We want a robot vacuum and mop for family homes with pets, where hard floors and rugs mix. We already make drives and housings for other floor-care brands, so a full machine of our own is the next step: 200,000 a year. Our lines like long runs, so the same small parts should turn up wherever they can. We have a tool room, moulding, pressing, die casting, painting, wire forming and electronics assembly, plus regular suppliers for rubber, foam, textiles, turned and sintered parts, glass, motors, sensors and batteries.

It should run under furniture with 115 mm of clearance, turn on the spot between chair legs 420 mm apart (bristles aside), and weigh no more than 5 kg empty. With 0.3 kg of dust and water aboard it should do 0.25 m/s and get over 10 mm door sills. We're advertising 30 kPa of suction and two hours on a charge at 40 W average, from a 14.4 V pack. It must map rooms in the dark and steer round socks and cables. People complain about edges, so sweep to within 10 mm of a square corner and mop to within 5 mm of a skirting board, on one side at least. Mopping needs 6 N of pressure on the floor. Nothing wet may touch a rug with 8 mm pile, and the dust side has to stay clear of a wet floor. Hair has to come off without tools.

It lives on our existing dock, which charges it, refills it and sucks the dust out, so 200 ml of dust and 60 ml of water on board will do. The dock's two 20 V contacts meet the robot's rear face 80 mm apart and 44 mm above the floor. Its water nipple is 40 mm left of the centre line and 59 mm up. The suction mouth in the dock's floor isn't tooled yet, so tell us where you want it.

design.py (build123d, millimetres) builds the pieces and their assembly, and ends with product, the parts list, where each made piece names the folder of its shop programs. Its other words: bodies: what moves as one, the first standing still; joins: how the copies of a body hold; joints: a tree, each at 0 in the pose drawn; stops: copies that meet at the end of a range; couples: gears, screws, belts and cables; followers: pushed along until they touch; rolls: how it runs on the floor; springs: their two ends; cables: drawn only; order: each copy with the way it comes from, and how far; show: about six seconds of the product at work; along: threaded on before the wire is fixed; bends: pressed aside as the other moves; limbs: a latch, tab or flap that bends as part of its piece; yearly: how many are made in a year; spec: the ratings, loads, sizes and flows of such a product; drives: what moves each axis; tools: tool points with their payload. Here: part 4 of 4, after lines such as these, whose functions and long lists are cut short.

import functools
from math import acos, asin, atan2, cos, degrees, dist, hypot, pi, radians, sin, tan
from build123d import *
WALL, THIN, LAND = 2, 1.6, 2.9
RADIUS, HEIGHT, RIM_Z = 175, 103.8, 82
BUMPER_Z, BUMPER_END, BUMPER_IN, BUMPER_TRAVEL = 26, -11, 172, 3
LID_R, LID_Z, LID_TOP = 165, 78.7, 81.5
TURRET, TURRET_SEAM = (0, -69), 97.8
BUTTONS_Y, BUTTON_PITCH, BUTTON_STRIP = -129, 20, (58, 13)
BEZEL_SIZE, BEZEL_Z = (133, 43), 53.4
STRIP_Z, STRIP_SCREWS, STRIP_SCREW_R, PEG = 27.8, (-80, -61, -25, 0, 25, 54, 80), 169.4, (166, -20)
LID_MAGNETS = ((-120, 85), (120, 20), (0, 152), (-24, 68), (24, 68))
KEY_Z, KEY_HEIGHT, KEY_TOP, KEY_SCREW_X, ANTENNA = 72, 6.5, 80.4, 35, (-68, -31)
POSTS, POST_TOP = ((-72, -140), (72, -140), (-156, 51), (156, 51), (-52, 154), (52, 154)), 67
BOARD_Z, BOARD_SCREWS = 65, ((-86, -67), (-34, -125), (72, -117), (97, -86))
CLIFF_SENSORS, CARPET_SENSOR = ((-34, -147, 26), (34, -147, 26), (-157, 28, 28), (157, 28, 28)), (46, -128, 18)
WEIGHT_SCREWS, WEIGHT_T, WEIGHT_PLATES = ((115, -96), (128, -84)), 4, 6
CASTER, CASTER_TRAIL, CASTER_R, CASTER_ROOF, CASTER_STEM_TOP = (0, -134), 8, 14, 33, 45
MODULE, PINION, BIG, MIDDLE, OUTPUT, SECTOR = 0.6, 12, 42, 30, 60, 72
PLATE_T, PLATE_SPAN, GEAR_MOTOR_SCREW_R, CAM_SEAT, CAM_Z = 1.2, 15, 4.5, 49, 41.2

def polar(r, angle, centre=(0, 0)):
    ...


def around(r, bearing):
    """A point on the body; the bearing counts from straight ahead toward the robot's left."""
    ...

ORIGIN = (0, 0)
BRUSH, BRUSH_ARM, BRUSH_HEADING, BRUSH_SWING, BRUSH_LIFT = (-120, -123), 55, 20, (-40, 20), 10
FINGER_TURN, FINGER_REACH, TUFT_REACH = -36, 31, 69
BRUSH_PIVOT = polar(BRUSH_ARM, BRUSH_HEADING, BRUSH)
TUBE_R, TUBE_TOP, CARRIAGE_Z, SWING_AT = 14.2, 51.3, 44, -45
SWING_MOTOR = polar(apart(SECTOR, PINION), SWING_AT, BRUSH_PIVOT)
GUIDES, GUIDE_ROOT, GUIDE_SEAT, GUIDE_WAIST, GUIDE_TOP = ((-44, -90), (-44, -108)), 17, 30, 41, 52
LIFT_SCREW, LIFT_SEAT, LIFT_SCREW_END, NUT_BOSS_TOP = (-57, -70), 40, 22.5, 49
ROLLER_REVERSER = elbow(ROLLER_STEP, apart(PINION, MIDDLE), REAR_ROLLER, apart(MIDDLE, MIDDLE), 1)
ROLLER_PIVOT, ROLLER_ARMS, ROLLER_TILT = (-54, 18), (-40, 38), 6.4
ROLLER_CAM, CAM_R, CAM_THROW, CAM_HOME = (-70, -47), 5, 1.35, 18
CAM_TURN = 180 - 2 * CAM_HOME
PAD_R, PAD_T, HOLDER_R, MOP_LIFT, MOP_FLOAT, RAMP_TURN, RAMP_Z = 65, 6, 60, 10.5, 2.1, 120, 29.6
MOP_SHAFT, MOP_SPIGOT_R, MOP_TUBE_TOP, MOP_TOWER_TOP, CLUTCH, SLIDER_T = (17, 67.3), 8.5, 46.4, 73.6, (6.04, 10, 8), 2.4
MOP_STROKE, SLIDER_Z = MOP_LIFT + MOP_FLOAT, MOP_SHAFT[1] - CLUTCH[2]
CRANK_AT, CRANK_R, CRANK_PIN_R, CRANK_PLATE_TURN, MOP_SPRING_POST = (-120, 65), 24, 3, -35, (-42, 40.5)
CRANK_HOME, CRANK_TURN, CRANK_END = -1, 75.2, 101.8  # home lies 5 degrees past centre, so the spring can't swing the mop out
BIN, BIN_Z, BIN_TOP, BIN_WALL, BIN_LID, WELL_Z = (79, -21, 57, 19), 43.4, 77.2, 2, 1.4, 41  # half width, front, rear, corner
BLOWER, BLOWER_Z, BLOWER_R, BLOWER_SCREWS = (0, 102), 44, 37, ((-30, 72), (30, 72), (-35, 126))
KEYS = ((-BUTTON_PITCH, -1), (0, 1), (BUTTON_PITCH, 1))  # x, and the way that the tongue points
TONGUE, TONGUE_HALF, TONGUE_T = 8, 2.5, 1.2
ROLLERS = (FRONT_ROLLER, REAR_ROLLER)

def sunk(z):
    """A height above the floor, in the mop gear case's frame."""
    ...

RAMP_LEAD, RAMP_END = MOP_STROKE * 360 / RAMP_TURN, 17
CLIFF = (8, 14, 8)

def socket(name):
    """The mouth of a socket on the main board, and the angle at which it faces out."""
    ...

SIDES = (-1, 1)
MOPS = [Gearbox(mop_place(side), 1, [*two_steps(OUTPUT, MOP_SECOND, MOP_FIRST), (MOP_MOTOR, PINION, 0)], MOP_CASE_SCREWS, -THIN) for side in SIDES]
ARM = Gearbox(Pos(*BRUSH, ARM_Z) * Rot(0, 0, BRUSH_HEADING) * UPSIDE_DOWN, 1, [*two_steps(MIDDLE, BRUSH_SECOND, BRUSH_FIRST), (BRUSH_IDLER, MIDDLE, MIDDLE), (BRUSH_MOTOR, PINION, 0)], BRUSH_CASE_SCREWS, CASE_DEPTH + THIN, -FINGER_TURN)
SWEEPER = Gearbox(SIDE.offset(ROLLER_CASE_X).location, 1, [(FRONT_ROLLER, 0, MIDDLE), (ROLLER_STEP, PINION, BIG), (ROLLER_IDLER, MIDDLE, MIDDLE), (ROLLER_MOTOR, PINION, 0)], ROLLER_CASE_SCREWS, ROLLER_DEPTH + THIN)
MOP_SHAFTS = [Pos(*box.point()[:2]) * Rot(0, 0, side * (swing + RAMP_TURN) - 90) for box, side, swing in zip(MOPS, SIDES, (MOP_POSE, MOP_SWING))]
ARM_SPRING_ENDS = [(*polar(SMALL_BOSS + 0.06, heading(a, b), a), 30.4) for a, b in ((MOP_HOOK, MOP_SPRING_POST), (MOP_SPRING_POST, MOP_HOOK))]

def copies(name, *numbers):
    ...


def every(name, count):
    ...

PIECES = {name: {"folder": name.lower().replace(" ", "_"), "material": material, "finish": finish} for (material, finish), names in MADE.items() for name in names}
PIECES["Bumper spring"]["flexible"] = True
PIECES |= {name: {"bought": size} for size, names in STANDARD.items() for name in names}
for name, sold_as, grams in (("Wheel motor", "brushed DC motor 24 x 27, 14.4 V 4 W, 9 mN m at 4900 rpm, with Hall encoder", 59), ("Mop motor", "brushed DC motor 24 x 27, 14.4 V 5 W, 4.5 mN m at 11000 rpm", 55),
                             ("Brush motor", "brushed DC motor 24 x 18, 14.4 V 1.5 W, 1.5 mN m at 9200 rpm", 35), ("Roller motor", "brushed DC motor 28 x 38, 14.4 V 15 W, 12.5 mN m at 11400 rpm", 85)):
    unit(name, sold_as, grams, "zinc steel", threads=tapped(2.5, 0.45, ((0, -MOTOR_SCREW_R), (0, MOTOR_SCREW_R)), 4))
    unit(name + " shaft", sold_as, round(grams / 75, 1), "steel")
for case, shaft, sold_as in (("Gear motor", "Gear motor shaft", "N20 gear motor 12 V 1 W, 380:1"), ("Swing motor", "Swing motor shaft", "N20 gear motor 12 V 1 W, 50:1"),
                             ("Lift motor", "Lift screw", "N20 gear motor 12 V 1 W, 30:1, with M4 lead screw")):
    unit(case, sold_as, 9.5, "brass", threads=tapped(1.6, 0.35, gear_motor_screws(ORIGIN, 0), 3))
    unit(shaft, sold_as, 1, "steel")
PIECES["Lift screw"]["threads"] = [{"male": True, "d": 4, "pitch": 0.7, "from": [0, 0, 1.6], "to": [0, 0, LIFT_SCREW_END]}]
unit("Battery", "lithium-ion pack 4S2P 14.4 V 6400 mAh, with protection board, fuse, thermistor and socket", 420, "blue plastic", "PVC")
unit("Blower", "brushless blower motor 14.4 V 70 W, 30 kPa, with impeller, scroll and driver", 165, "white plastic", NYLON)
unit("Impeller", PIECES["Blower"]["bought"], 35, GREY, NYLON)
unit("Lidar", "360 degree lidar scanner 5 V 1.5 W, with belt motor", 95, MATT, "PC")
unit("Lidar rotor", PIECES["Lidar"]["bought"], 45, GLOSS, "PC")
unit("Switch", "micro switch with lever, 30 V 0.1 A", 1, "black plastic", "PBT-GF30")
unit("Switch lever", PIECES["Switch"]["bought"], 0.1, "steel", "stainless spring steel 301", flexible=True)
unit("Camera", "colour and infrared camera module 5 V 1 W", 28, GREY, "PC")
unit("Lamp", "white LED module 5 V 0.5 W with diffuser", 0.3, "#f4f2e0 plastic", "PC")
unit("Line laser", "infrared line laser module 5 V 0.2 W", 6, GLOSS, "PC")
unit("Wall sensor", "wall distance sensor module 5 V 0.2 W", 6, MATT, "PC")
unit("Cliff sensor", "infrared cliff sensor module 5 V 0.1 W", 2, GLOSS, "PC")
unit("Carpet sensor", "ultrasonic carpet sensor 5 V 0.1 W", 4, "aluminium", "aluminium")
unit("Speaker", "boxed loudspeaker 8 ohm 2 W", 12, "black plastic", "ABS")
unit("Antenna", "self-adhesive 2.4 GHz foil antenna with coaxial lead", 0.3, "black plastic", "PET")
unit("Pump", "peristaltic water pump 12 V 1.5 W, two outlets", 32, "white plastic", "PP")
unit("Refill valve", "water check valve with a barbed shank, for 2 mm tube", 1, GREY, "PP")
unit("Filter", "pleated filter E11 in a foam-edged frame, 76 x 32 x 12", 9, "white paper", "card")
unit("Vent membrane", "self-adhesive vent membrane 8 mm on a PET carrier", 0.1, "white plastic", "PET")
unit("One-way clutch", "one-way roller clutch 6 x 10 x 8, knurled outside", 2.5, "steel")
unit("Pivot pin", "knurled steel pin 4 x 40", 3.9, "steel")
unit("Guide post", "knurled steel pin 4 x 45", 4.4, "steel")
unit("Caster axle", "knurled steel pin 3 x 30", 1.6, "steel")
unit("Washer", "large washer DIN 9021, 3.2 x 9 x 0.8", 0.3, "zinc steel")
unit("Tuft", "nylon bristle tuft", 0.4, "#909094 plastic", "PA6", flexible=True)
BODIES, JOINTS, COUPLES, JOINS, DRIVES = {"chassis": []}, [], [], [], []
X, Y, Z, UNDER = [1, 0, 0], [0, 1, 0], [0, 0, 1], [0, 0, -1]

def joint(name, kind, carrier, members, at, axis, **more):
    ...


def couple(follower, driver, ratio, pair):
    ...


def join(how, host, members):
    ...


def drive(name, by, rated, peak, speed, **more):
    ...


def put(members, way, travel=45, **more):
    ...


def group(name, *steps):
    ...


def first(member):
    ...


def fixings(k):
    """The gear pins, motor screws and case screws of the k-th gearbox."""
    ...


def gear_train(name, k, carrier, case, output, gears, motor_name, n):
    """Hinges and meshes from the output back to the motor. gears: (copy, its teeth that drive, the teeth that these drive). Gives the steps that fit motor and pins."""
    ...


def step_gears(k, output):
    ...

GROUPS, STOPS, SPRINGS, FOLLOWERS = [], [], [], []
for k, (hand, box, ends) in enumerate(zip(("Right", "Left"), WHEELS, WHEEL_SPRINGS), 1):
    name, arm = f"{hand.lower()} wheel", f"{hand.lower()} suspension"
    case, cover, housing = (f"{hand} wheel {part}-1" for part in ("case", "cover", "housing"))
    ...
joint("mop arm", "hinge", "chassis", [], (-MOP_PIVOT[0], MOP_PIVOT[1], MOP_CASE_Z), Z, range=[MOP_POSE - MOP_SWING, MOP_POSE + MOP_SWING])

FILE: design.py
for n, (hand, box) in enumerate(zip(("right", "left"), MOPS), 1):
    k, name, carrier = n + 2, f"{hand} mop", "mop arm" if n == 1 else "chassis"
    case, cover, inner, outer, clutch, shaft, pin, slider, spring, holder, cloth = (f"{part}-{n}" for part in ("Mop case", "Mop cover", "Mop bearing inner", "Mop bearing outer", "One-way clutch", "Mop shaft", "Cross pin", "Slider", "Mop spring", "Mop holder", "Mop pad"))
    gear, magnet, side = f"{hand.capitalize()} mop gear-1", f"Magnet-{2 * len(LID_MAGNETS) + n}", SIDES[n - 1]
    BODIES[carrier] += [case, cover, outer, spring, f"Mop motor-{n}", *sum(fixings(k), [])]
    joint(name, "hinge", carrier, [gear, inner], box.point(), box.way())
    joint(f"{name} lift", "screw", name, [shaft, pin, holder, cloth, magnet], box.point(), UNDER, range=sorted([side * RAMP_TURN, 0]), pitch=side * RAMP_LEAD, holds_by=[clutch, shaft], lifted=True)  # it can sink below the floor
    joint(f"{name} slider", "slide", carrier, [slider, clutch], box.point(), Z, range=[-MOP_STROKE, 0])
    FOLLOWERS.append({"joint": f"{name} slider", "between": [slider, shaft], "toward": -1})
    steps = gear_train(name, k, carrier, case, gear, step_gears(k, OUTPUT), "Mop motor", n)
    drive(name, [f"Mop motor-{n}", f"Mop motor shaft-{n}"], 0.2, 0.4, 1080)
    join("press", case, [outer])
    join("press", gear, [inner])
    join("press", slider, [clutch])
    join("press", shaft, [pin])
    join("glue", holder, [cloth])  # hook-and-loop tape
    join("glue", holder, [magnet])
    join("magnet", shaft, [magnet])
    SPRINGS.append({"copy": spring, "from": [f"{name} slider", box.point(ORIGIN, sunk(SLIDER_Z + SLIDER_T))], "to": [carrier, box.point(ORIGIN, sunk(MOP_TOWER_TOP - THIN))]})
    across = [round(v, 4) for v in (MOP_SHAFTS[n - 1] * Pos(1, 0, 0)).position - MOP_SHAFTS[n - 1].position]
    GROUPS += [group(f"{name} shaft", first(shaft), put(pin, across, 15)), group(f"{name} output", first(gear), put(f"@{name} shaft", Z)), group(f"{name} slider", first(slider), put(clutch, UNDER)),
               group(f"{name} drive", first(case), put(spring, UNDER, 60), put(f"@{name} slider", UNDER, 60), put([inner, outer], UNDER), *steps, put(f"Step gear-{2 * k - 1}", UNDER), put(f"Step gear-{2 * k}", UNDER), put(f"@{name} output", UNDER, 55),
                     put(cover, UNDER), put(fixings(k)[2], Z)),
               group(f"{name} pad", first(holder), put(magnet, UNDER), put(cloth, UNDER))]
BODIES["mop arm"] += ["Hook washer-3", "Spring screw-3"]
joint("mop crank", "hinge", "chassis", ["Mop crank-1", "Gear motor shaft-2"], (*CRANK_AT, CAM_Z), Z, range=[CRANK_HOME - CRANK_TURN, CRANK_END - CRANK_TURN])
drive("mop crank", ["Gear motor-2", "Gear motor shaft-2"], 0.1, 0.2, 110)
STOPS += [{"joint": "mop crank", "at": at - CRANK_TURN, "between": ["Mop crank-1", "Chassis-1"]} for at in (CRANK_HOME, CRANK_END)]
FOLLOWERS.append({"joint": "mop arm", "between": ["Mop case-1", "Mop crank-1"], "toward": 1})
SPRINGS.append({"copy": "Arm spring-1", "from": ["mop arm", ARM_SPRING_ENDS[0]], "to": ["chassis", ARM_SPRING_ENDS[1]]})

# side brush: lift, swing and 31:1 spin
joint("brush lift", "slide", "chassis", ["Carriage-1", "Lift nut-1", "Swing motor-1", *every("Gear motor screw", 2)], (*GUIDES[0], CARRIAGE_Z), Z, range=[0, BRUSH_LIFT])
joint("brush lift screw", "hinge", "chassis", ["Lift screw-1", "Stop nut-1"], (*LIFT_SCREW, LIFT_SEAT), Z)
couple("brush lift screw", "brush lift", -360 / 0.7, ["Lift screw-1", "Lift nut-1"])
joint("brush arm", "hinge", "brush lift", ["Arm shell-1", "Arm cover-1", "Arm cap-1", "Arm pad-1", "Brush motor-1", "Bush-3", "Swing gear-1", *sum(fixings(5), [])], (*BRUSH_PIVOT, CARRIAGE_Z), Z, range=list(BRUSH_SWING))
joint("brush arm motor", "hinge", "brush lift", ["Swing pinion-1", "Swing motor shaft-1"], (*SWING_MOTOR, CARRIAGE_Z), Z)
couple("brush arm motor", "brush arm", -SECTOR / PINION, ["Swing pinion-1", "Swing gear-1"])
joint("side brush", "hinge", "brush arm", ["Spindle gear-3", "Brush hub-1", "Spindle screw-3", *every("Brush finger", 3), *every("Tuft", 3)], ARM.point(), ARM.way())
steps = gear_train("side brush", 5, "brush arm", "Arm shell-1", "Spindle gear-3", [*step_gears(5, MIDDLE), ("Idler-1", MIDDLE, BIG)], "Brush motor", 1)
drive("brush lift", ["Lift motor-1", "Lift screw-1"], 15, 30, 10)
drive("brush arm", ["Swing motor-1", "Swing motor shaft-1"], 0.08, 0.14, 120)  # a knock turns this motor back, so the arm gives way
STOPS += [{"joint": "brush arm", "at": at, "between": ["Swing gear-1", "Carriage-1"]} for at in BRUSH_SWING]
STOPS += [{"joint": "brush lift", "at": at, "between": ["Carriage-1", stop]} for at, stop in ((0, "Chassis-1"), (BRUSH_LIFT, "Stop nut-1"))]
drive("side brush", ["Brush motor-1", "Brush motor shaft-1"], 0.03, 0.1, 1800)
join("glue", "Arm shell-1", ["Arm cap-1"])
join("glue", "Arm cover-1", ["Arm pad-1"])
join("press", "Arm cover-1", ["Bush-3"])
join("glue", "Arm shell-1", ["Swing gear-1"])
join("press", "Carriage-1", ["Lift nut-1"])
join("press", "Brush hub-1", every("Brush finger", 3))
for n, (member, host) in enumerate(zip(("Swing pinion-1", "Lift cam-1", "Mop crank-1"), ("Swing motor shaft-1", *every("Gear motor shaft", 2))), 1):
    join("press", host, [member])
    join("glue", f"Brush finger-{n}", [f"Tuft-{n}"])  # the bristles are fused at the root and bonded in
OUTWARD = [[*polar(1, BRUSH_HEADING + FINGER_TURN + 120 * k), 0] for k in range(3)]
GROUPS += [group("arm cover", first("Arm cover-1"), put("Bush-3", Z)),
           group("brush arm", first("Arm shell-1"), *steps, put("Step gear-9", UNDER), put("Idler-1", UNDER), put("Step gear-10", UNDER), put("Spindle gear-3", UNDER), put("@arm cover", UNDER), put(fixings(5)[2], UNDER),
                 put("Arm cap-1", Z), put("Arm pad-1", [*around(1, -17), 0], 10)),
           group("brush unit", first("Carriage-1"), put("Lift nut-1", UNDER), put(["Swing motor-1", "Swing motor shaft-1"], UNDER), put(every("Gear motor screw", 2), Z), put("@brush arm", UNDER), put("Swing gear-1", Z), put("Swing pinion-1", Z)),
           group("side brush", first("Brush hub-1"), put(every("Brush finger", 3), Z), *[put(f"Tuft-{n}", way, 10) for n, way in enumerate(OUTWARD, 1)]),
           group("lift drive", first("Motor plate-1"), put(["Lift motor-1", "Lift screw-1"], UNDER), put(copies("Gear motor screw", 3, 4), Z)),
           *[group(name, first(f"Motor plate-{n}"), put([f"Gear motor-{n - 1}", f"Gear motor shaft-{n - 1}"], Z), put(copies("Gear motor screw", 2 * n + 1, 2 * n + 2), UNDER), put(cam, UNDER))
             for n, name, cam in ((2, "roller lift drive", "Lift cam-1"), (3, "mop arm drive", "Mop crank-1"))]]

# rollers: 8.75:1, opposed, in a floating housing
joint("roller lift", "hinge", "chassis", ["Roller housing-1", "Roller guard-1", "Bellows-1", "Roller case-1", "Roller cover-1", "Roller motor-1", *every("Roller bearing outer", 4), *every("Roller case screw", 2), *sum(fixings(6), [])],
      (0, *ROLLER_PIVOT), X, range=[0, ROLLER_TILT])
for n, (name, at) in enumerate(zip(("front roller", "rear roller"), ROLLERS), 1):
    bearings = copies("Roller bearing inner", 2 * n - 1, 2 * n)
    sleeve, core, spindle = f"{name.capitalize()}-1", f"Roller core-{n}", f"Roller spindle-{n}"
    joint(name, "hinge", "roller lift", [sleeve, core, spindle, f"Roller gear-{n}", *bearings], SWEEPER.point(at), X)
    join("overmould", core, [sleeve])
    join("press", spindle, [core, f"Roller gear-{n}", *bearings])  # the core is a push fit on crush ribs, and the guard keeps it on
    GROUPS += [group(name, first(core), {"put": [sleeve], "in_place": "poured"}),
               group(f"{name} spindle", first(spindle), put([bearings[1], f"Roller bearing outer-{2 * n}"], X))]  # pressed on by its inner ring, with the spindle standing on the anvil
steps = gear_train("front roller", 6, "roller lift", "Roller case-1", "Roller gear-1", [("Step gear-11", PINION, MIDDLE), ("Idler-3", MIDDLE, BIG)], "Roller motor", 1)
joint("roller reverser", "hinge", "roller lift", ["Idler-2"], SWEEPER.point(ROLLER_REVERSER), X)
couple("roller reverser", "front roller gear 1", -PINION / MIDDLE, ["Idler-2", "Step gear-11"])
couple("rear roller", "roller reverser", -1, ["Roller gear-2", "Idler-2"])
joint("roller lift cam", "hinge", "chassis", ["Lift cam-1", "Gear motor shaft-1"], (*ROLLER_CAM, CAM_Z), Z, range=[0, CAM_TURN])
drive("front roller", ["Roller motor-1", "Roller motor shaft-1"], 0.08, 0.12, 7800)
drive("roller lift cam", ["Gear motor-1", "Gear motor shaft-1"], 0.1, 0.2, 180)
join("press", "Roller case-1", every("Roller bearing outer", 4))
join("glue", "Roller housing-1", ["Bellows-1"])
join("snap", "Roller housing-1", ["Roller guard-1"])
STOPS += [{"joint": "roller lift", "at": 0, "between": ["Roller housing-1", "Chassis-1"]}, *[{"joint": "roller lift cam", "at": at, "between": ["Lift cam-1", "Chassis-1"]} for at in (0, CAM_TURN)]]
FOLLOWERS.append({"joint": "roller lift", "between": ["Roller housing-1", "Lift cam-1"], "toward": -1})
LEFT, RIGHTWARD = X, [-1, 0, 0]
# a stepped punch bears on each spindle's end and its bearing's outer ring; the anvil backs the case's floor and both rings of the bearing on the gear side
GROUPS.append(group("roller module", first("Roller case-1"), *[put([f"Roller bearing inner-{n}", f"Roller bearing outer-{n}"], LEFT) for n in (1, 3)], put("@front roller spindle", RIGHTWARD, 70), put("@rear roller spindle", RIGHTWARD, 70),
                    put("@front roller", RIGHTWARD, 70), put("@rear roller", RIGHTWARD, 70), *steps, put("Roller housing-1", RIGHTWARD, 170), put(every("Roller case screw", 2), LEFT), put(every("Roller gear", 2), LEFT), put("Idler-2", LEFT),
                    put("Step gear-11", LEFT), put("Idler-3", LEFT), put("Roller cover-1", LEFT), put(fixings(6)[2], LEFT), put("Bellows-1", Z)))

# caster, lidar, blower, bumper, lid and bin
DECK_HOLDS = every("Magnet", len(LID_MAGNETS))
LID_HOLDS = every("Magnet", 2 * len(LID_MAGNETS))[len(LID_MAGNETS):]
joint("caster swivel", "hinge", "chassis", ["Caster fork-1", "Caster axle-1", "Washer-1", "Pivot screw-1"], (*CASTER, CASTER_ROOF), Z)
joint("caster wheel", "hinge", "caster swivel", ["Caster wheel-1"], (0, CASTER[1] + CASTER_TRAIL, CASTER_R), X)
joint("lidar", "hinge", "chassis", ["Lidar rotor-1"], (*TURRET, RIM_Z), Z)
joint("blower", "hinge", "chassis", ["Impeller-1"], (*BLOWER, BLOWER_Z), Z)
joint("bumper", "slide", "chassis", ["Bumper-1", "Bezel-1", "Long strip-1", "Short strip-1", *every("Strip screw", len(STRIP_SCREWS))], (0, -RADIUS, BEZEL_Z), Y, range=[0, BUMPER_TRAVEL])
joint("lid", "slide", "chassis", ["Lid-1", *LID_HOLDS], (0, 0, LID_TOP), Z, range=[0, 60], loose=True)
joint("bin", "slide", "chassis", ["Bin-1", "Bin lid-1", "Bin seal-1", "Inlet flap-1", "Emptying door-1", "Filter-1"], (0, 0, BIN_TOP), Z, range=[0, 45], loose=True, after={"lid": 60})
drive("lidar", ["Lidar-1", "Lidar rotor-1"], 0.005, 0.015, 1980)
drive("blower", ["Blower-1", "Impeller-1"], 0.012, 0.016, 240000)
STOPS += [{"joint": "bumper", "at": at, "between": ["Long strip-1", "Chassis-1"]} for at in (0, BUMPER_TRAVEL)]
join("press", "Caster fork-1", ["Caster axle-1"])
join("press", "Chassis-1", [*every("Guide post", 2), "Pump-1"])
join("glue", "Chassis-1", [*every("Cliff sensor", 4), "Carpet sensor-1"])  # each sits in its pocket on adhesive tape
join("glue", "Upper shell-1", DECK_HOLDS)
join("glue", "Lid-1", LID_HOLDS)
join("glue", "Rear panel-1", every("Charging contact", 2))
join("press", "Rear panel-1", ["Refill valve-1"])
join("glue", "Bin lid-1", ["Bin seal-1"])
join("press", "Bin-1", ["Bin seal-1"])  # the lid pulls off by hand
join("glue", "Bin-1", ["Inlet flap-1", "Emptying door-1"])  # along one edge only: the blower lifts the flap and shuts the door, and the dock's suction opens the door
join("glue", "Duct cover-1", ["Duct gasket-1", "Plenum gasket-1", "Blower ring-1"])
join("glue", "Battery-1", ["Battery pad-1"])
join("glue", "Tank lid-1", ["Vent membrane-1"])
join("glue", "Bumper-1", ["Bezel-1"])
join("glue", "Button strip-1", ["Key frame-1"])
join("glue", "Upper shell-1", ["Rear panel-1", "Antenna-1"])
join("glue", "Camera-1", ["Camera window-1", "Lamp-1"])
join("snap", "Turret cage-1", ["Turret cap-1"])
join("weld", "Tank-1", ["Tank lid-1"])
AHEAD = [0, -1, 0]
GROUPS += [
    group("caster", first("Caster fork-1"), put("Caster wheel-1", UNDER), put("Caster axle-1", X)),
    group("tank", first("Tank-1"), put("Tank lid-1", Z), put("Vent membrane-1", Z)),
    group("duct cover", first("Duct cover-1"), put("Plenum gasket-1", UNDER)),
    group("battery", first("Battery-1"), put("Battery pad-1", Z)),
    group("bin lid", first("Bin lid-1"), put("Bin seal-1", UNDER)),
    group("camera", first("Camera-1"), put("Lamp-1", AHEAD), put("Camera window-1", AHEAD)),
    group("rear panel", first("Rear panel-1"), put([*every("Charging contact", 2), "Refill valve-1"], Y), put("Dock board-1", AHEAD), put(every("Dock screw", 2), AHEAD)),
    group("keys", first("Button strip-1"), put("Key frame-1", UNDER)),
    group("top", first("Upper shell-1"), put(DECK_HOLDS, Z), put("@keys", Z), put("Front panel-1", Z), put(every("Panel screw", 4), UNDER), put("Key board-1", UNDER), put(every("Key screw", 2), UNDER),
          put("Turret cage-1", UNDER), put(["Lidar-1", "Lidar rotor-1"], UNDER), put(every("Turret screw", 4), UNDER), put("Turret cap-1", Z), put([*every("Bumper spring", 2), "Wall sensor-1", "Speaker-1", "Antenna-1"], UNDER, 55),
          put(every("Hanger screw", 6), UNDER), *[put([f"Switch-{n}", f"Switch lever-{n}"], UNDER) for n in (3, 4)], put(copies("Switch screw", 5, 6, 7, 8), UNDER), put("@rear panel", Y)),
    group("bumper", first("Bumper-1"), put("Bezel-1", AHEAD)),
    group("bin", first("Bin-1"), put("Inlet flap-1", Z), put("Emptying door-1", UNDER), put("Filter-1", Z), put("@bin lid", Z)),
    group("lid", first("Lid-1"), put(LID_HOLDS, UNDER)),
]
ORDER = [
    *GROUPS, first("Chassis-1"), put("@right mop drive", Z, 60), put("@left mop drive", Z, 60), put(copies("Washer", 2, 3), Z), put(copies("Pivot screw", 2, 3), Z), put("Arm spring-1", Z), put(copies("Hook washer", 3, 4), Z), put(copies("Spring screw", 3, 4), Z),
    put("@mop arm drive", Z), put(copies("Plate screw", 5, 6), Z), put("@duct cover", Z), put(every("Duct screw", 4), Z), put(["Duct gasket-1", "Blower ring-1"], Z), put(["Blower-1", "Impeller-1"], Z), put(every("Blower screw", 3), Z),
    put([*every("Cliff sensor", 4), "Carpet sensor-1", "Pump-1"], Z), put("@caster", UNDER), put("Washer-1", Z), put("Pivot screw-1", Z),
    put("@roller module", Z, 70), put(every("Pivot cap", 2), Z), put(every("Cap screw", 2), Z), put("@roller lift drive", Z), put(copies("Plate screw", 3, 4), Z),
    put("@right wheel arm", Z, 75), put("@left wheel arm", Z, 75), put(["Right wheel housing-1", "Left wheel housing-1"], Z, 50), put(every("Housing screw", 6), Z), put(every("Wheel spring", 2), Z), put(every("Hook washer", 2), Z), put(copies("Spring screw", 1, 2), Z),
    *[put([f"Switch-{n}", f"Switch lever-{n}"], Z) for n in (1, 2)], put(every("Switch screw", 4), Z), put("@tank", Z), put(every("Tank screw", 2), Z),
    put(every("Guide post", 2), Z), put("@lift drive", Z), put(every("Plate screw", 2), Z), put("@brush unit", Z, 55), put("Stop nut-1", Z),
    put(every("Line laser", 2), Z), put("@camera", Z), put(every("Sensor screw", 6), Z), *[put(plate, Z) for plate in every("Counterweight", WEIGHT_PLATES)], put(every("Weight screw", 2), Z),
    put("Main board-1", Z), put(every("Board screw", 4), Z), put("@top", Z, 70), put(every("Shell screw", len(POSTS)), UNDER, 60),
    put("@bumper", AHEAD, 190), put(["Long strip-1", "Short strip-1"], UNDER), put(every("Strip screw", len(STRIP_SCREWS)), UNDER), put("@battery", UNDER, 50), put("Bottom cover-1", UNDER), put(every("Cover screw", 4), UNDER),
    put("Roller guard-1", UNDER), put("@side brush", UNDER), put("Spindle screw-3", UNDER), put("@right mop pad", UNDER), put("@left mop pad", UNDER), put("@bin", Z), put("@lid", Z),
]

RED, BLACK, TUBE = "red rubber", "black rubber", "white rubber"


def plug(name, aside=0):
    (x, y), outward = socket(name)
    return (*polar(aside, outward + 90, (x, y)), BOARD_Z + 3.7), (*polar(1, outward), 0)


def cliff_lead(k):
    x, y, z = CLIFF_SENSORS[k]
    return (x, y, z + 2 + CLIFF[2]), (0, 0, -1)


def cable(d, finish, start, way, end, ends_on="chassis"):
    """start and end: a point and the direction there."""
    points = [Vector(p) for p in (start[0], *way, end[0])]
    headings = [start[1], *[(b - a).normalized() + (c - b).normalized() for a, b, c in zip(points, points[1:], points[2:])], end[1]]
    bodies = [ends_on if (p - points[-1]).length < 10 else "chassis" for p in points]
    return {"d": d, "finish": finish, "through": [[body, [round(v, 2) for v in p], [round(v, 3) for v in Vector(h).normalized()]] for body, p, h in zip(bodies, points, headings)]}

# Rails
#   VBAT   14.4 V, 8 A peak     pack, with its own protection, fuse and thermistor, by the battery leads
#   DOCK   20 V, 1.5 A          rear contacts, blocking diodes on the dock board, dock lead, charger U18 (1.57 A, 16.8 V) to VBAT
#   +5V    3 A                  TPS54302 from VBAT: lidar, camera, lamp, lasers, cliff, wall and carpet sensors, amplifier
#   +3V3   0.8 A                AMS1117 from +5V: controller, processor, inertial sensor, encoders, keys, beacon receiver
# Motors, each on a bridge with its current limit, by the lead of its name
#   DRV8870 with a shunt: mops 0.92 A (U5, U12); roller 1.83 A (U14); side brush 0.5 A (U8)
#   DRV8871: wheels 0.95 A (U4, U11); mop arm, roller lift, brush swing, brush lift and pump 0.35 A (U6, U7, U9, U10, U13)
#   blower 5 A from VBAT, on its own driver, with PWM and speed lines to the controller U1
# Inputs of the controller U1: wheel encoders (wheel leads), the four shunts, drop and bumper switches, cliff, wall and carpet sensors, keys, beacon
# Inputs of the processor U2: lidar, camera, antenna; it drives the lamp and, through U17, the speaker
# There is no emergency stop: a key, a drop switch or a cliff sensor makes U1 switch off all bridges, and so does a jammed motor.
CABLES = [
    # battery plus, minus and thermistor, with a loop that lets the pack out of its well to be unplugged
    *[cable(d, colour, plug("battery", aside), [(72.5 - aside, -59 + 2.2 * k, 66.5), (47, -56 + 2.2 * k, 66), (39, -52 + 2.2 * k, 54), (30, -48 + 2.2 * k, 42), (17, -48 + 2.2 * k, 42), (14 + 3 * k, -52 + k, 52)], ((19 + 3 * k, -64.2, 55.5), (0.1, -1, 0)))
      for k, (d, colour, aside) in enumerate(((1.8, RED, 4.5), (1.8, BLACK, 1.5), (1.2, "yellow rubber", -1.5)))],
    cable(3, RED, plug("blower"), [(86, -17.5, 67.5), (90.5, 22, 68), (76.5, 52.5, 70)], ((19.9, 92.5, 69), (-0.8, 0.5, -0.2))),  # blower
    cable(1.8, RED, plug("roller"), [(82.5, -57, 67), (77, -56, 66)], ((48, -49.1, 60.4), (0, 0.4, -0.9)), "roller lift"),  # roller
    cable(2.6, BLACK, plug("dock"), [(97, -48, 71.5), (94.5, -20, 71.5), (94.5, 22, 71.5), (86, 53, 72.5), (66, 76, 72), (47, 102, 67), (45, 129, 66), (37.5, 157, 67), (18, 166, 63)], ((11, 167, 52), (0, 0, -1))),  # dock
    cable(2, RED, plug("right wheel", -1.3), [(-113.5, -66.5, 69.5), (-118, -59.5, 71), (-113.5, -52, 71.5), (-104.5, -45, 69.5)], ((-102.5, -42, 62.2), (0, 0, -1)), "right suspension"),  # right wheel
    cable(2, RED, plug("left wheel", 1.3), [(117.5, -76, 70.5), (104, -44, 68.5)], ((102.5, -42, 62.2), (0, 0, -1)), "left suspension"),  # left wheel
    cable(1.4, BLACK, plug("right wheel", 3), [(-116, -71, 69), (-120, -60, 69), (-111.5, -38, 69), (-111, -30.3, 69), (-113, -25.8, 69), (-117.5, -23.8, 69)], ((-123.1, -27.1, 69), (-0.5, -0.9, 0))),  # right drop
    cable(1.4, BLACK, plug("left wheel", -3), [(119, -86, 69), (122, -72, 69), (111.5, -38, 69), (111, -30.3, 69), (113, -25.8, 69), (117.5, -23.8, 69)], ((123.1, -27.1, 69), (0.5, -0.9, 0))),  # left drop
    cable(1.6, RED, plug("right rear", -3.1), [(-83.5, -41, 68)], ((-89.1, 59.5, 65), (0, 1, 0)), "mop arm"),  # right mop
    cable(1.4, RED, plug("right rear", -0.6), [(-80, -45, 65), (-86, -21.5, 63.5), (-97.5, 24.5, 68.5), (-108.5, 36, 70.5), (-120.5, 46, 71.5)], ((-121.4, 59.9, 72), (0.6, 0.8, 0))),  # mop arm
    cable(1.6, BLACK, plug("right rear", 2.5), [(-88.5, -30, 62.5), (-93, 6, 63), (-95, 37.5, 63.5), (-102.5, 47, 64), (-128, 48, 58), (-146, 47.5, 55), (-151.5, 44, 53.5), (-155, 36, 50.5), (-156.5, 29.5, 45)], cliff_lead(2)),  # right rear cliff
    cable(1.6, RED, plug("left rear", -3.1), [(100.5, -111.5, 70), (112, -92, 67), (111, -72, 66), (98, -56, 68), (90.5, -9, 65.5), (90.5, 3, 64.5), (91, 55, 65)], ((86.7, 61.4, 65), (-0.7, 0.7, 0))),  # left mop
    cable(1.4, RED, plug("left rear", -0.6), [(91, 26.5, 66), (49, 89, 56), (49, 93, 55.5), (49, 105, 55.5), (50, 116.5, 53.5), (53, 123, 50)], ((54.4, 127.7, 50), (0.2, 1, 0))),  # pump
    cable(1.6, BLACK, plug("left rear", 2.5), [(105, -108.5, 68), (112.5, -107.5, 66), (146, -74, 60.5), (148.5, -71, 60.5), (153, -62, 59.5), (159, 7, 52), (157.5, 24, 47.5)], cliff_lead(3)),  # left rear cliff
    cable(1.4, RED, plug("side brush", -2.5), [(-90.5, -116, 67), (-79, -103.5, 54)], ((-76, -101, 52.4), (0.8, 0.6, -0.3)), "brush arm"),  # brush
    cable(1.4, RED, plug("side brush"), [(-88, -120, 67.5), (-50.5, -131.5, 42.5), (-44.5, -127, 39), (-39, -117.5, 31)], ((-46.1, -118, 23), (-0.7, -0.7, 0)), "brush lift"),  # brush swing
    cable(1.4, RED, plug("side brush", 2.5), [(-89, -119, 64), (-88, -99.5, 53.5), (-70, -65.5, 44), (-58.5, -57.5, 24)], ((-57, -65, 20), (0, -1, 0))),  # brush lift
    cable(1.4, RED, plug("roller lift"), [(-60, -47.5, 71)], ((-64, -47, 71), (-1, 0, 0))),  # roller lift
    cable(1.8, BLACK, plug("lidar"), [(-74, -131, 66.5), (-70, -133, 63), (-24, -108.5, 61.5)], ((-20, -100, 65), (0.5, 0.8, 0.3))),  # lidar
    cable(2, BLACK, plug("wall sensor"), [(-147, -62.5, 71.5)], ((-151.1, -59.1, 69), (-0.5, 0.8, -0.3))),  # wall sensor
    cable(1.4, BLACK, plug("speaker"), [(-121.5, -87, 68.5), (-146, -61, 68.5)], ((-163, 10, 60), (0, 1, 0))),  # speaker
    cable(1.4, BLACK, plug("carpet"), [(61, -138, 65.5), (61.5, -136.5, 62), (55, -133.5, 55)], ((46, -128, 29), (0, 0, -1))),  # carpet
    cable(1.6, BLACK, plug("right cliff"), [(-35, -149, 66)], cliff_lead(0)),  # right cliff
    cable(1.6, BLACK, plug("left cliff"), [(35, -149, 66)], cliff_lead(1)),  # left cliff
    cable(1.4, BLACK, plug("right laser"), [], ((-55, -146, 63), (0, 0, -1))),  # right laser
    cable(1.4, BLACK, plug("left laser"), [], ((55, -146, 63), (0, 0, -1))),  # left laser
    cable(1.4, BLACK, plug("right bumper"), [], ((-125.6, -101.3, 66), (-0.8, -0.6, 0))),  # right bumper
    cable(1.4, BLACK, plug("left bumper"), [(95.5, -118, 67), (107, -107, 65.5), (118, -99, 66)], ((125.6, -101.3, 66), (0.8, -0.6, 0))),  # left bumper
    cable(1.3, RED, ((-14, 167, 52), (0, 0, 1)), [(-15.5, 166, 56.5), (-38, 156.5, 45.5)], ((-40, 161.5, 44), (0, 1, 0))),  # contact a
    cable(1.3, BLACK, ((-12, 167, 52), (0, 0, 1)), [(28.5, 160.5, 56), (35, 158, 51.5), (39.5, 157, 45.5)], ((40, 161.5, 44), (0, 1, 0))),  # contact b
    cable(2, BLACK, plug("keys"), [(28, -147.5, 71), (41, -143, 73), (50, -129, 72.5)], ((39, -121, 70.5), (-1, 0, 0))),  # key board
    cable(0.3, "white plastic", ((0, -143, 67.6), AHEAD), [(0, -146, 64)], ((0, -150, 60), AHEAD)),  # camera and lamp, flat flex
    cable(0.9, BLACK, ((-45, -100.5, 69), (-0.4, 0.8, 0.5)), [(-53, -82, 73), (-56.5, -55, 73.5)], ((-57, -34, 74.4), (0, 1, 0.2))),  # antenna
    # the last four are silicone water tubes, 2 x 3.5, pushed over their spigots
    cable(3.5, TUBE, ((40, 157.5, 59), (0, -1, 0)), [(42.5, 151, 59), (48.5, 146.5, 59), (60.5, 147, 58), (70, 146, 52), (80.5, 143.5, 39.5), (92.9, 137.2, 30), (100, 131, 28), (103, 125, 27.5), (104, 118.5, 30.5)], ((104, 116, 37), (0, 0, 1))),  # refill
    cable(3.5, TUBE, ((124, 96, 37), (0, 0, -1)), [(123, 98, 31), (119.5, 102.5, 27.5), (110.5, 112.5, 29), (97, 119, 28), (86, 126, 31), (79.5, 129.5, 42), (81.5, 129, 62), (76.5, 130.5, 70), (69, 133, 71.5), (63, 135, 68)], ((61, 136, 61.4), (0, 0, -1))),  # feed
    cable(3.5, TUBE, ((53.5, 140.3, 61.4), (0, 0, 1)), [(56.5, 140, 68.5), (64, 139.5, 71.5), (70.5, 139, 68.5), (74, 139, 61.5), (74, 139, 50)], ((74, 139, 32), (0, 0, -1))),  # left nozzle
    cable(3.5, TUBE, ((53.5, 131.7, 61.4), (0, 0, 1)), [(50.5, 132, 68.5), (43, 132.5, 72), (32, 134, 72), (0, 138, 71.5), (-35, 140, 69), (-58, 140, 64), (-70, 139, 56), (-74, 139, 45)], ((-74, 139, 32), (0, 0, -1))),  # right nozzle
]

TO_FLOOR = round(RAMP_TURN * MOP_LIFT / MOP_STROKE)

product = {
    "name": "Robot vacuum and mop",
    "yearly": 200000,
    "pieces": PIECES,
    "bodies": BODIES,
    "joins": JOINS,
    "joints": JOINTS,
    "couples": COUPLES,
    "drives": DRIVES,
    "stops": STOPS,
    "springs": SPRINGS,
    "followers": FOLLOWERS,
    "bends": [["Bellows-1", "Bin-1"], ["Bellows-1", "Upper shell-1"], *[[f"Bumper spring-{n}", "Bumper-1"] for n in (1, 2)], *[[f"Switch lever-{n}", by] for n, by in enumerate(("Right wheel case-1", "Left wheel case-1", "Bumper-1", "Bumper-1"), 1)]],
    "limbs": [{"name": f"key {n}", "of": "Key frame-1", "box": [[min(x - way * TONGUE, x + way * 3), BUTTONS_Y - 3, KEY_Z + 6], [max(x - way * TONGUE, x + way * 3), BUTTONS_Y + 3, KEY_TOP + 0.1]],
               "at": [x - way * TONGUE, BUTTONS_Y, KEY_TOP - TONGUE_T / 2], "axis": [0, way, 0], "range": [0, 3]} for n, (x, way) in enumerate(KEYS, 1)],
    "rolls": {"along": AHEAD, "wheels": [["right wheel", "Tyre-1"], ["left wheel", "Tyre-2"], ["caster wheel", "Caster wheel-1"]]},
    "tools": [{"on": "Bin-1", "at": [0, 18, 60], "payload_kg": 0.3}],
    "cables": CABLES,
    "order": ORDER,
    "show": [
        {"move": {"brush arm": BRUSH_SWING[0], "mop crank": CRANK_HOME - CRANK_TURN, "lidar": 360}, "seconds": 0.8},
        {"move": {"right mop lift": -TO_FLOOR, "left mop lift": TO_FLOOR, "lidar": 720}, "seconds": 0.7},
        {"move": {"roll": 250, "side brush": -720, "front roller": 1440, "right mop": 360, "left mop": -360, "lidar": 1440, "blower": 3600}, "seconds": 1.6, "steady": True},
        {"move": {"roll": 500, "brush arm": 0, "mop crank": CRANK_END - CRANK_TURN, "side brush": -1440, "front roller": 2880, "right mop": 720, "left mop": -720, "lidar": 2160, "blower": 7200}, "seconds": 1.6, "steady": True},
        {"move": {"brush lift": BRUSH_LIFT, "roller lift cam": CAM_TURN, "right mop lift": 0, "left mop lift": 0, "lidar": 2520}, "seconds": 1.2},
    ],
    "spec": {"grams": 4100, "size": [None, None, HEIGHT], "volts": 14.4, "watts": 40, "run_hours": 2},
}
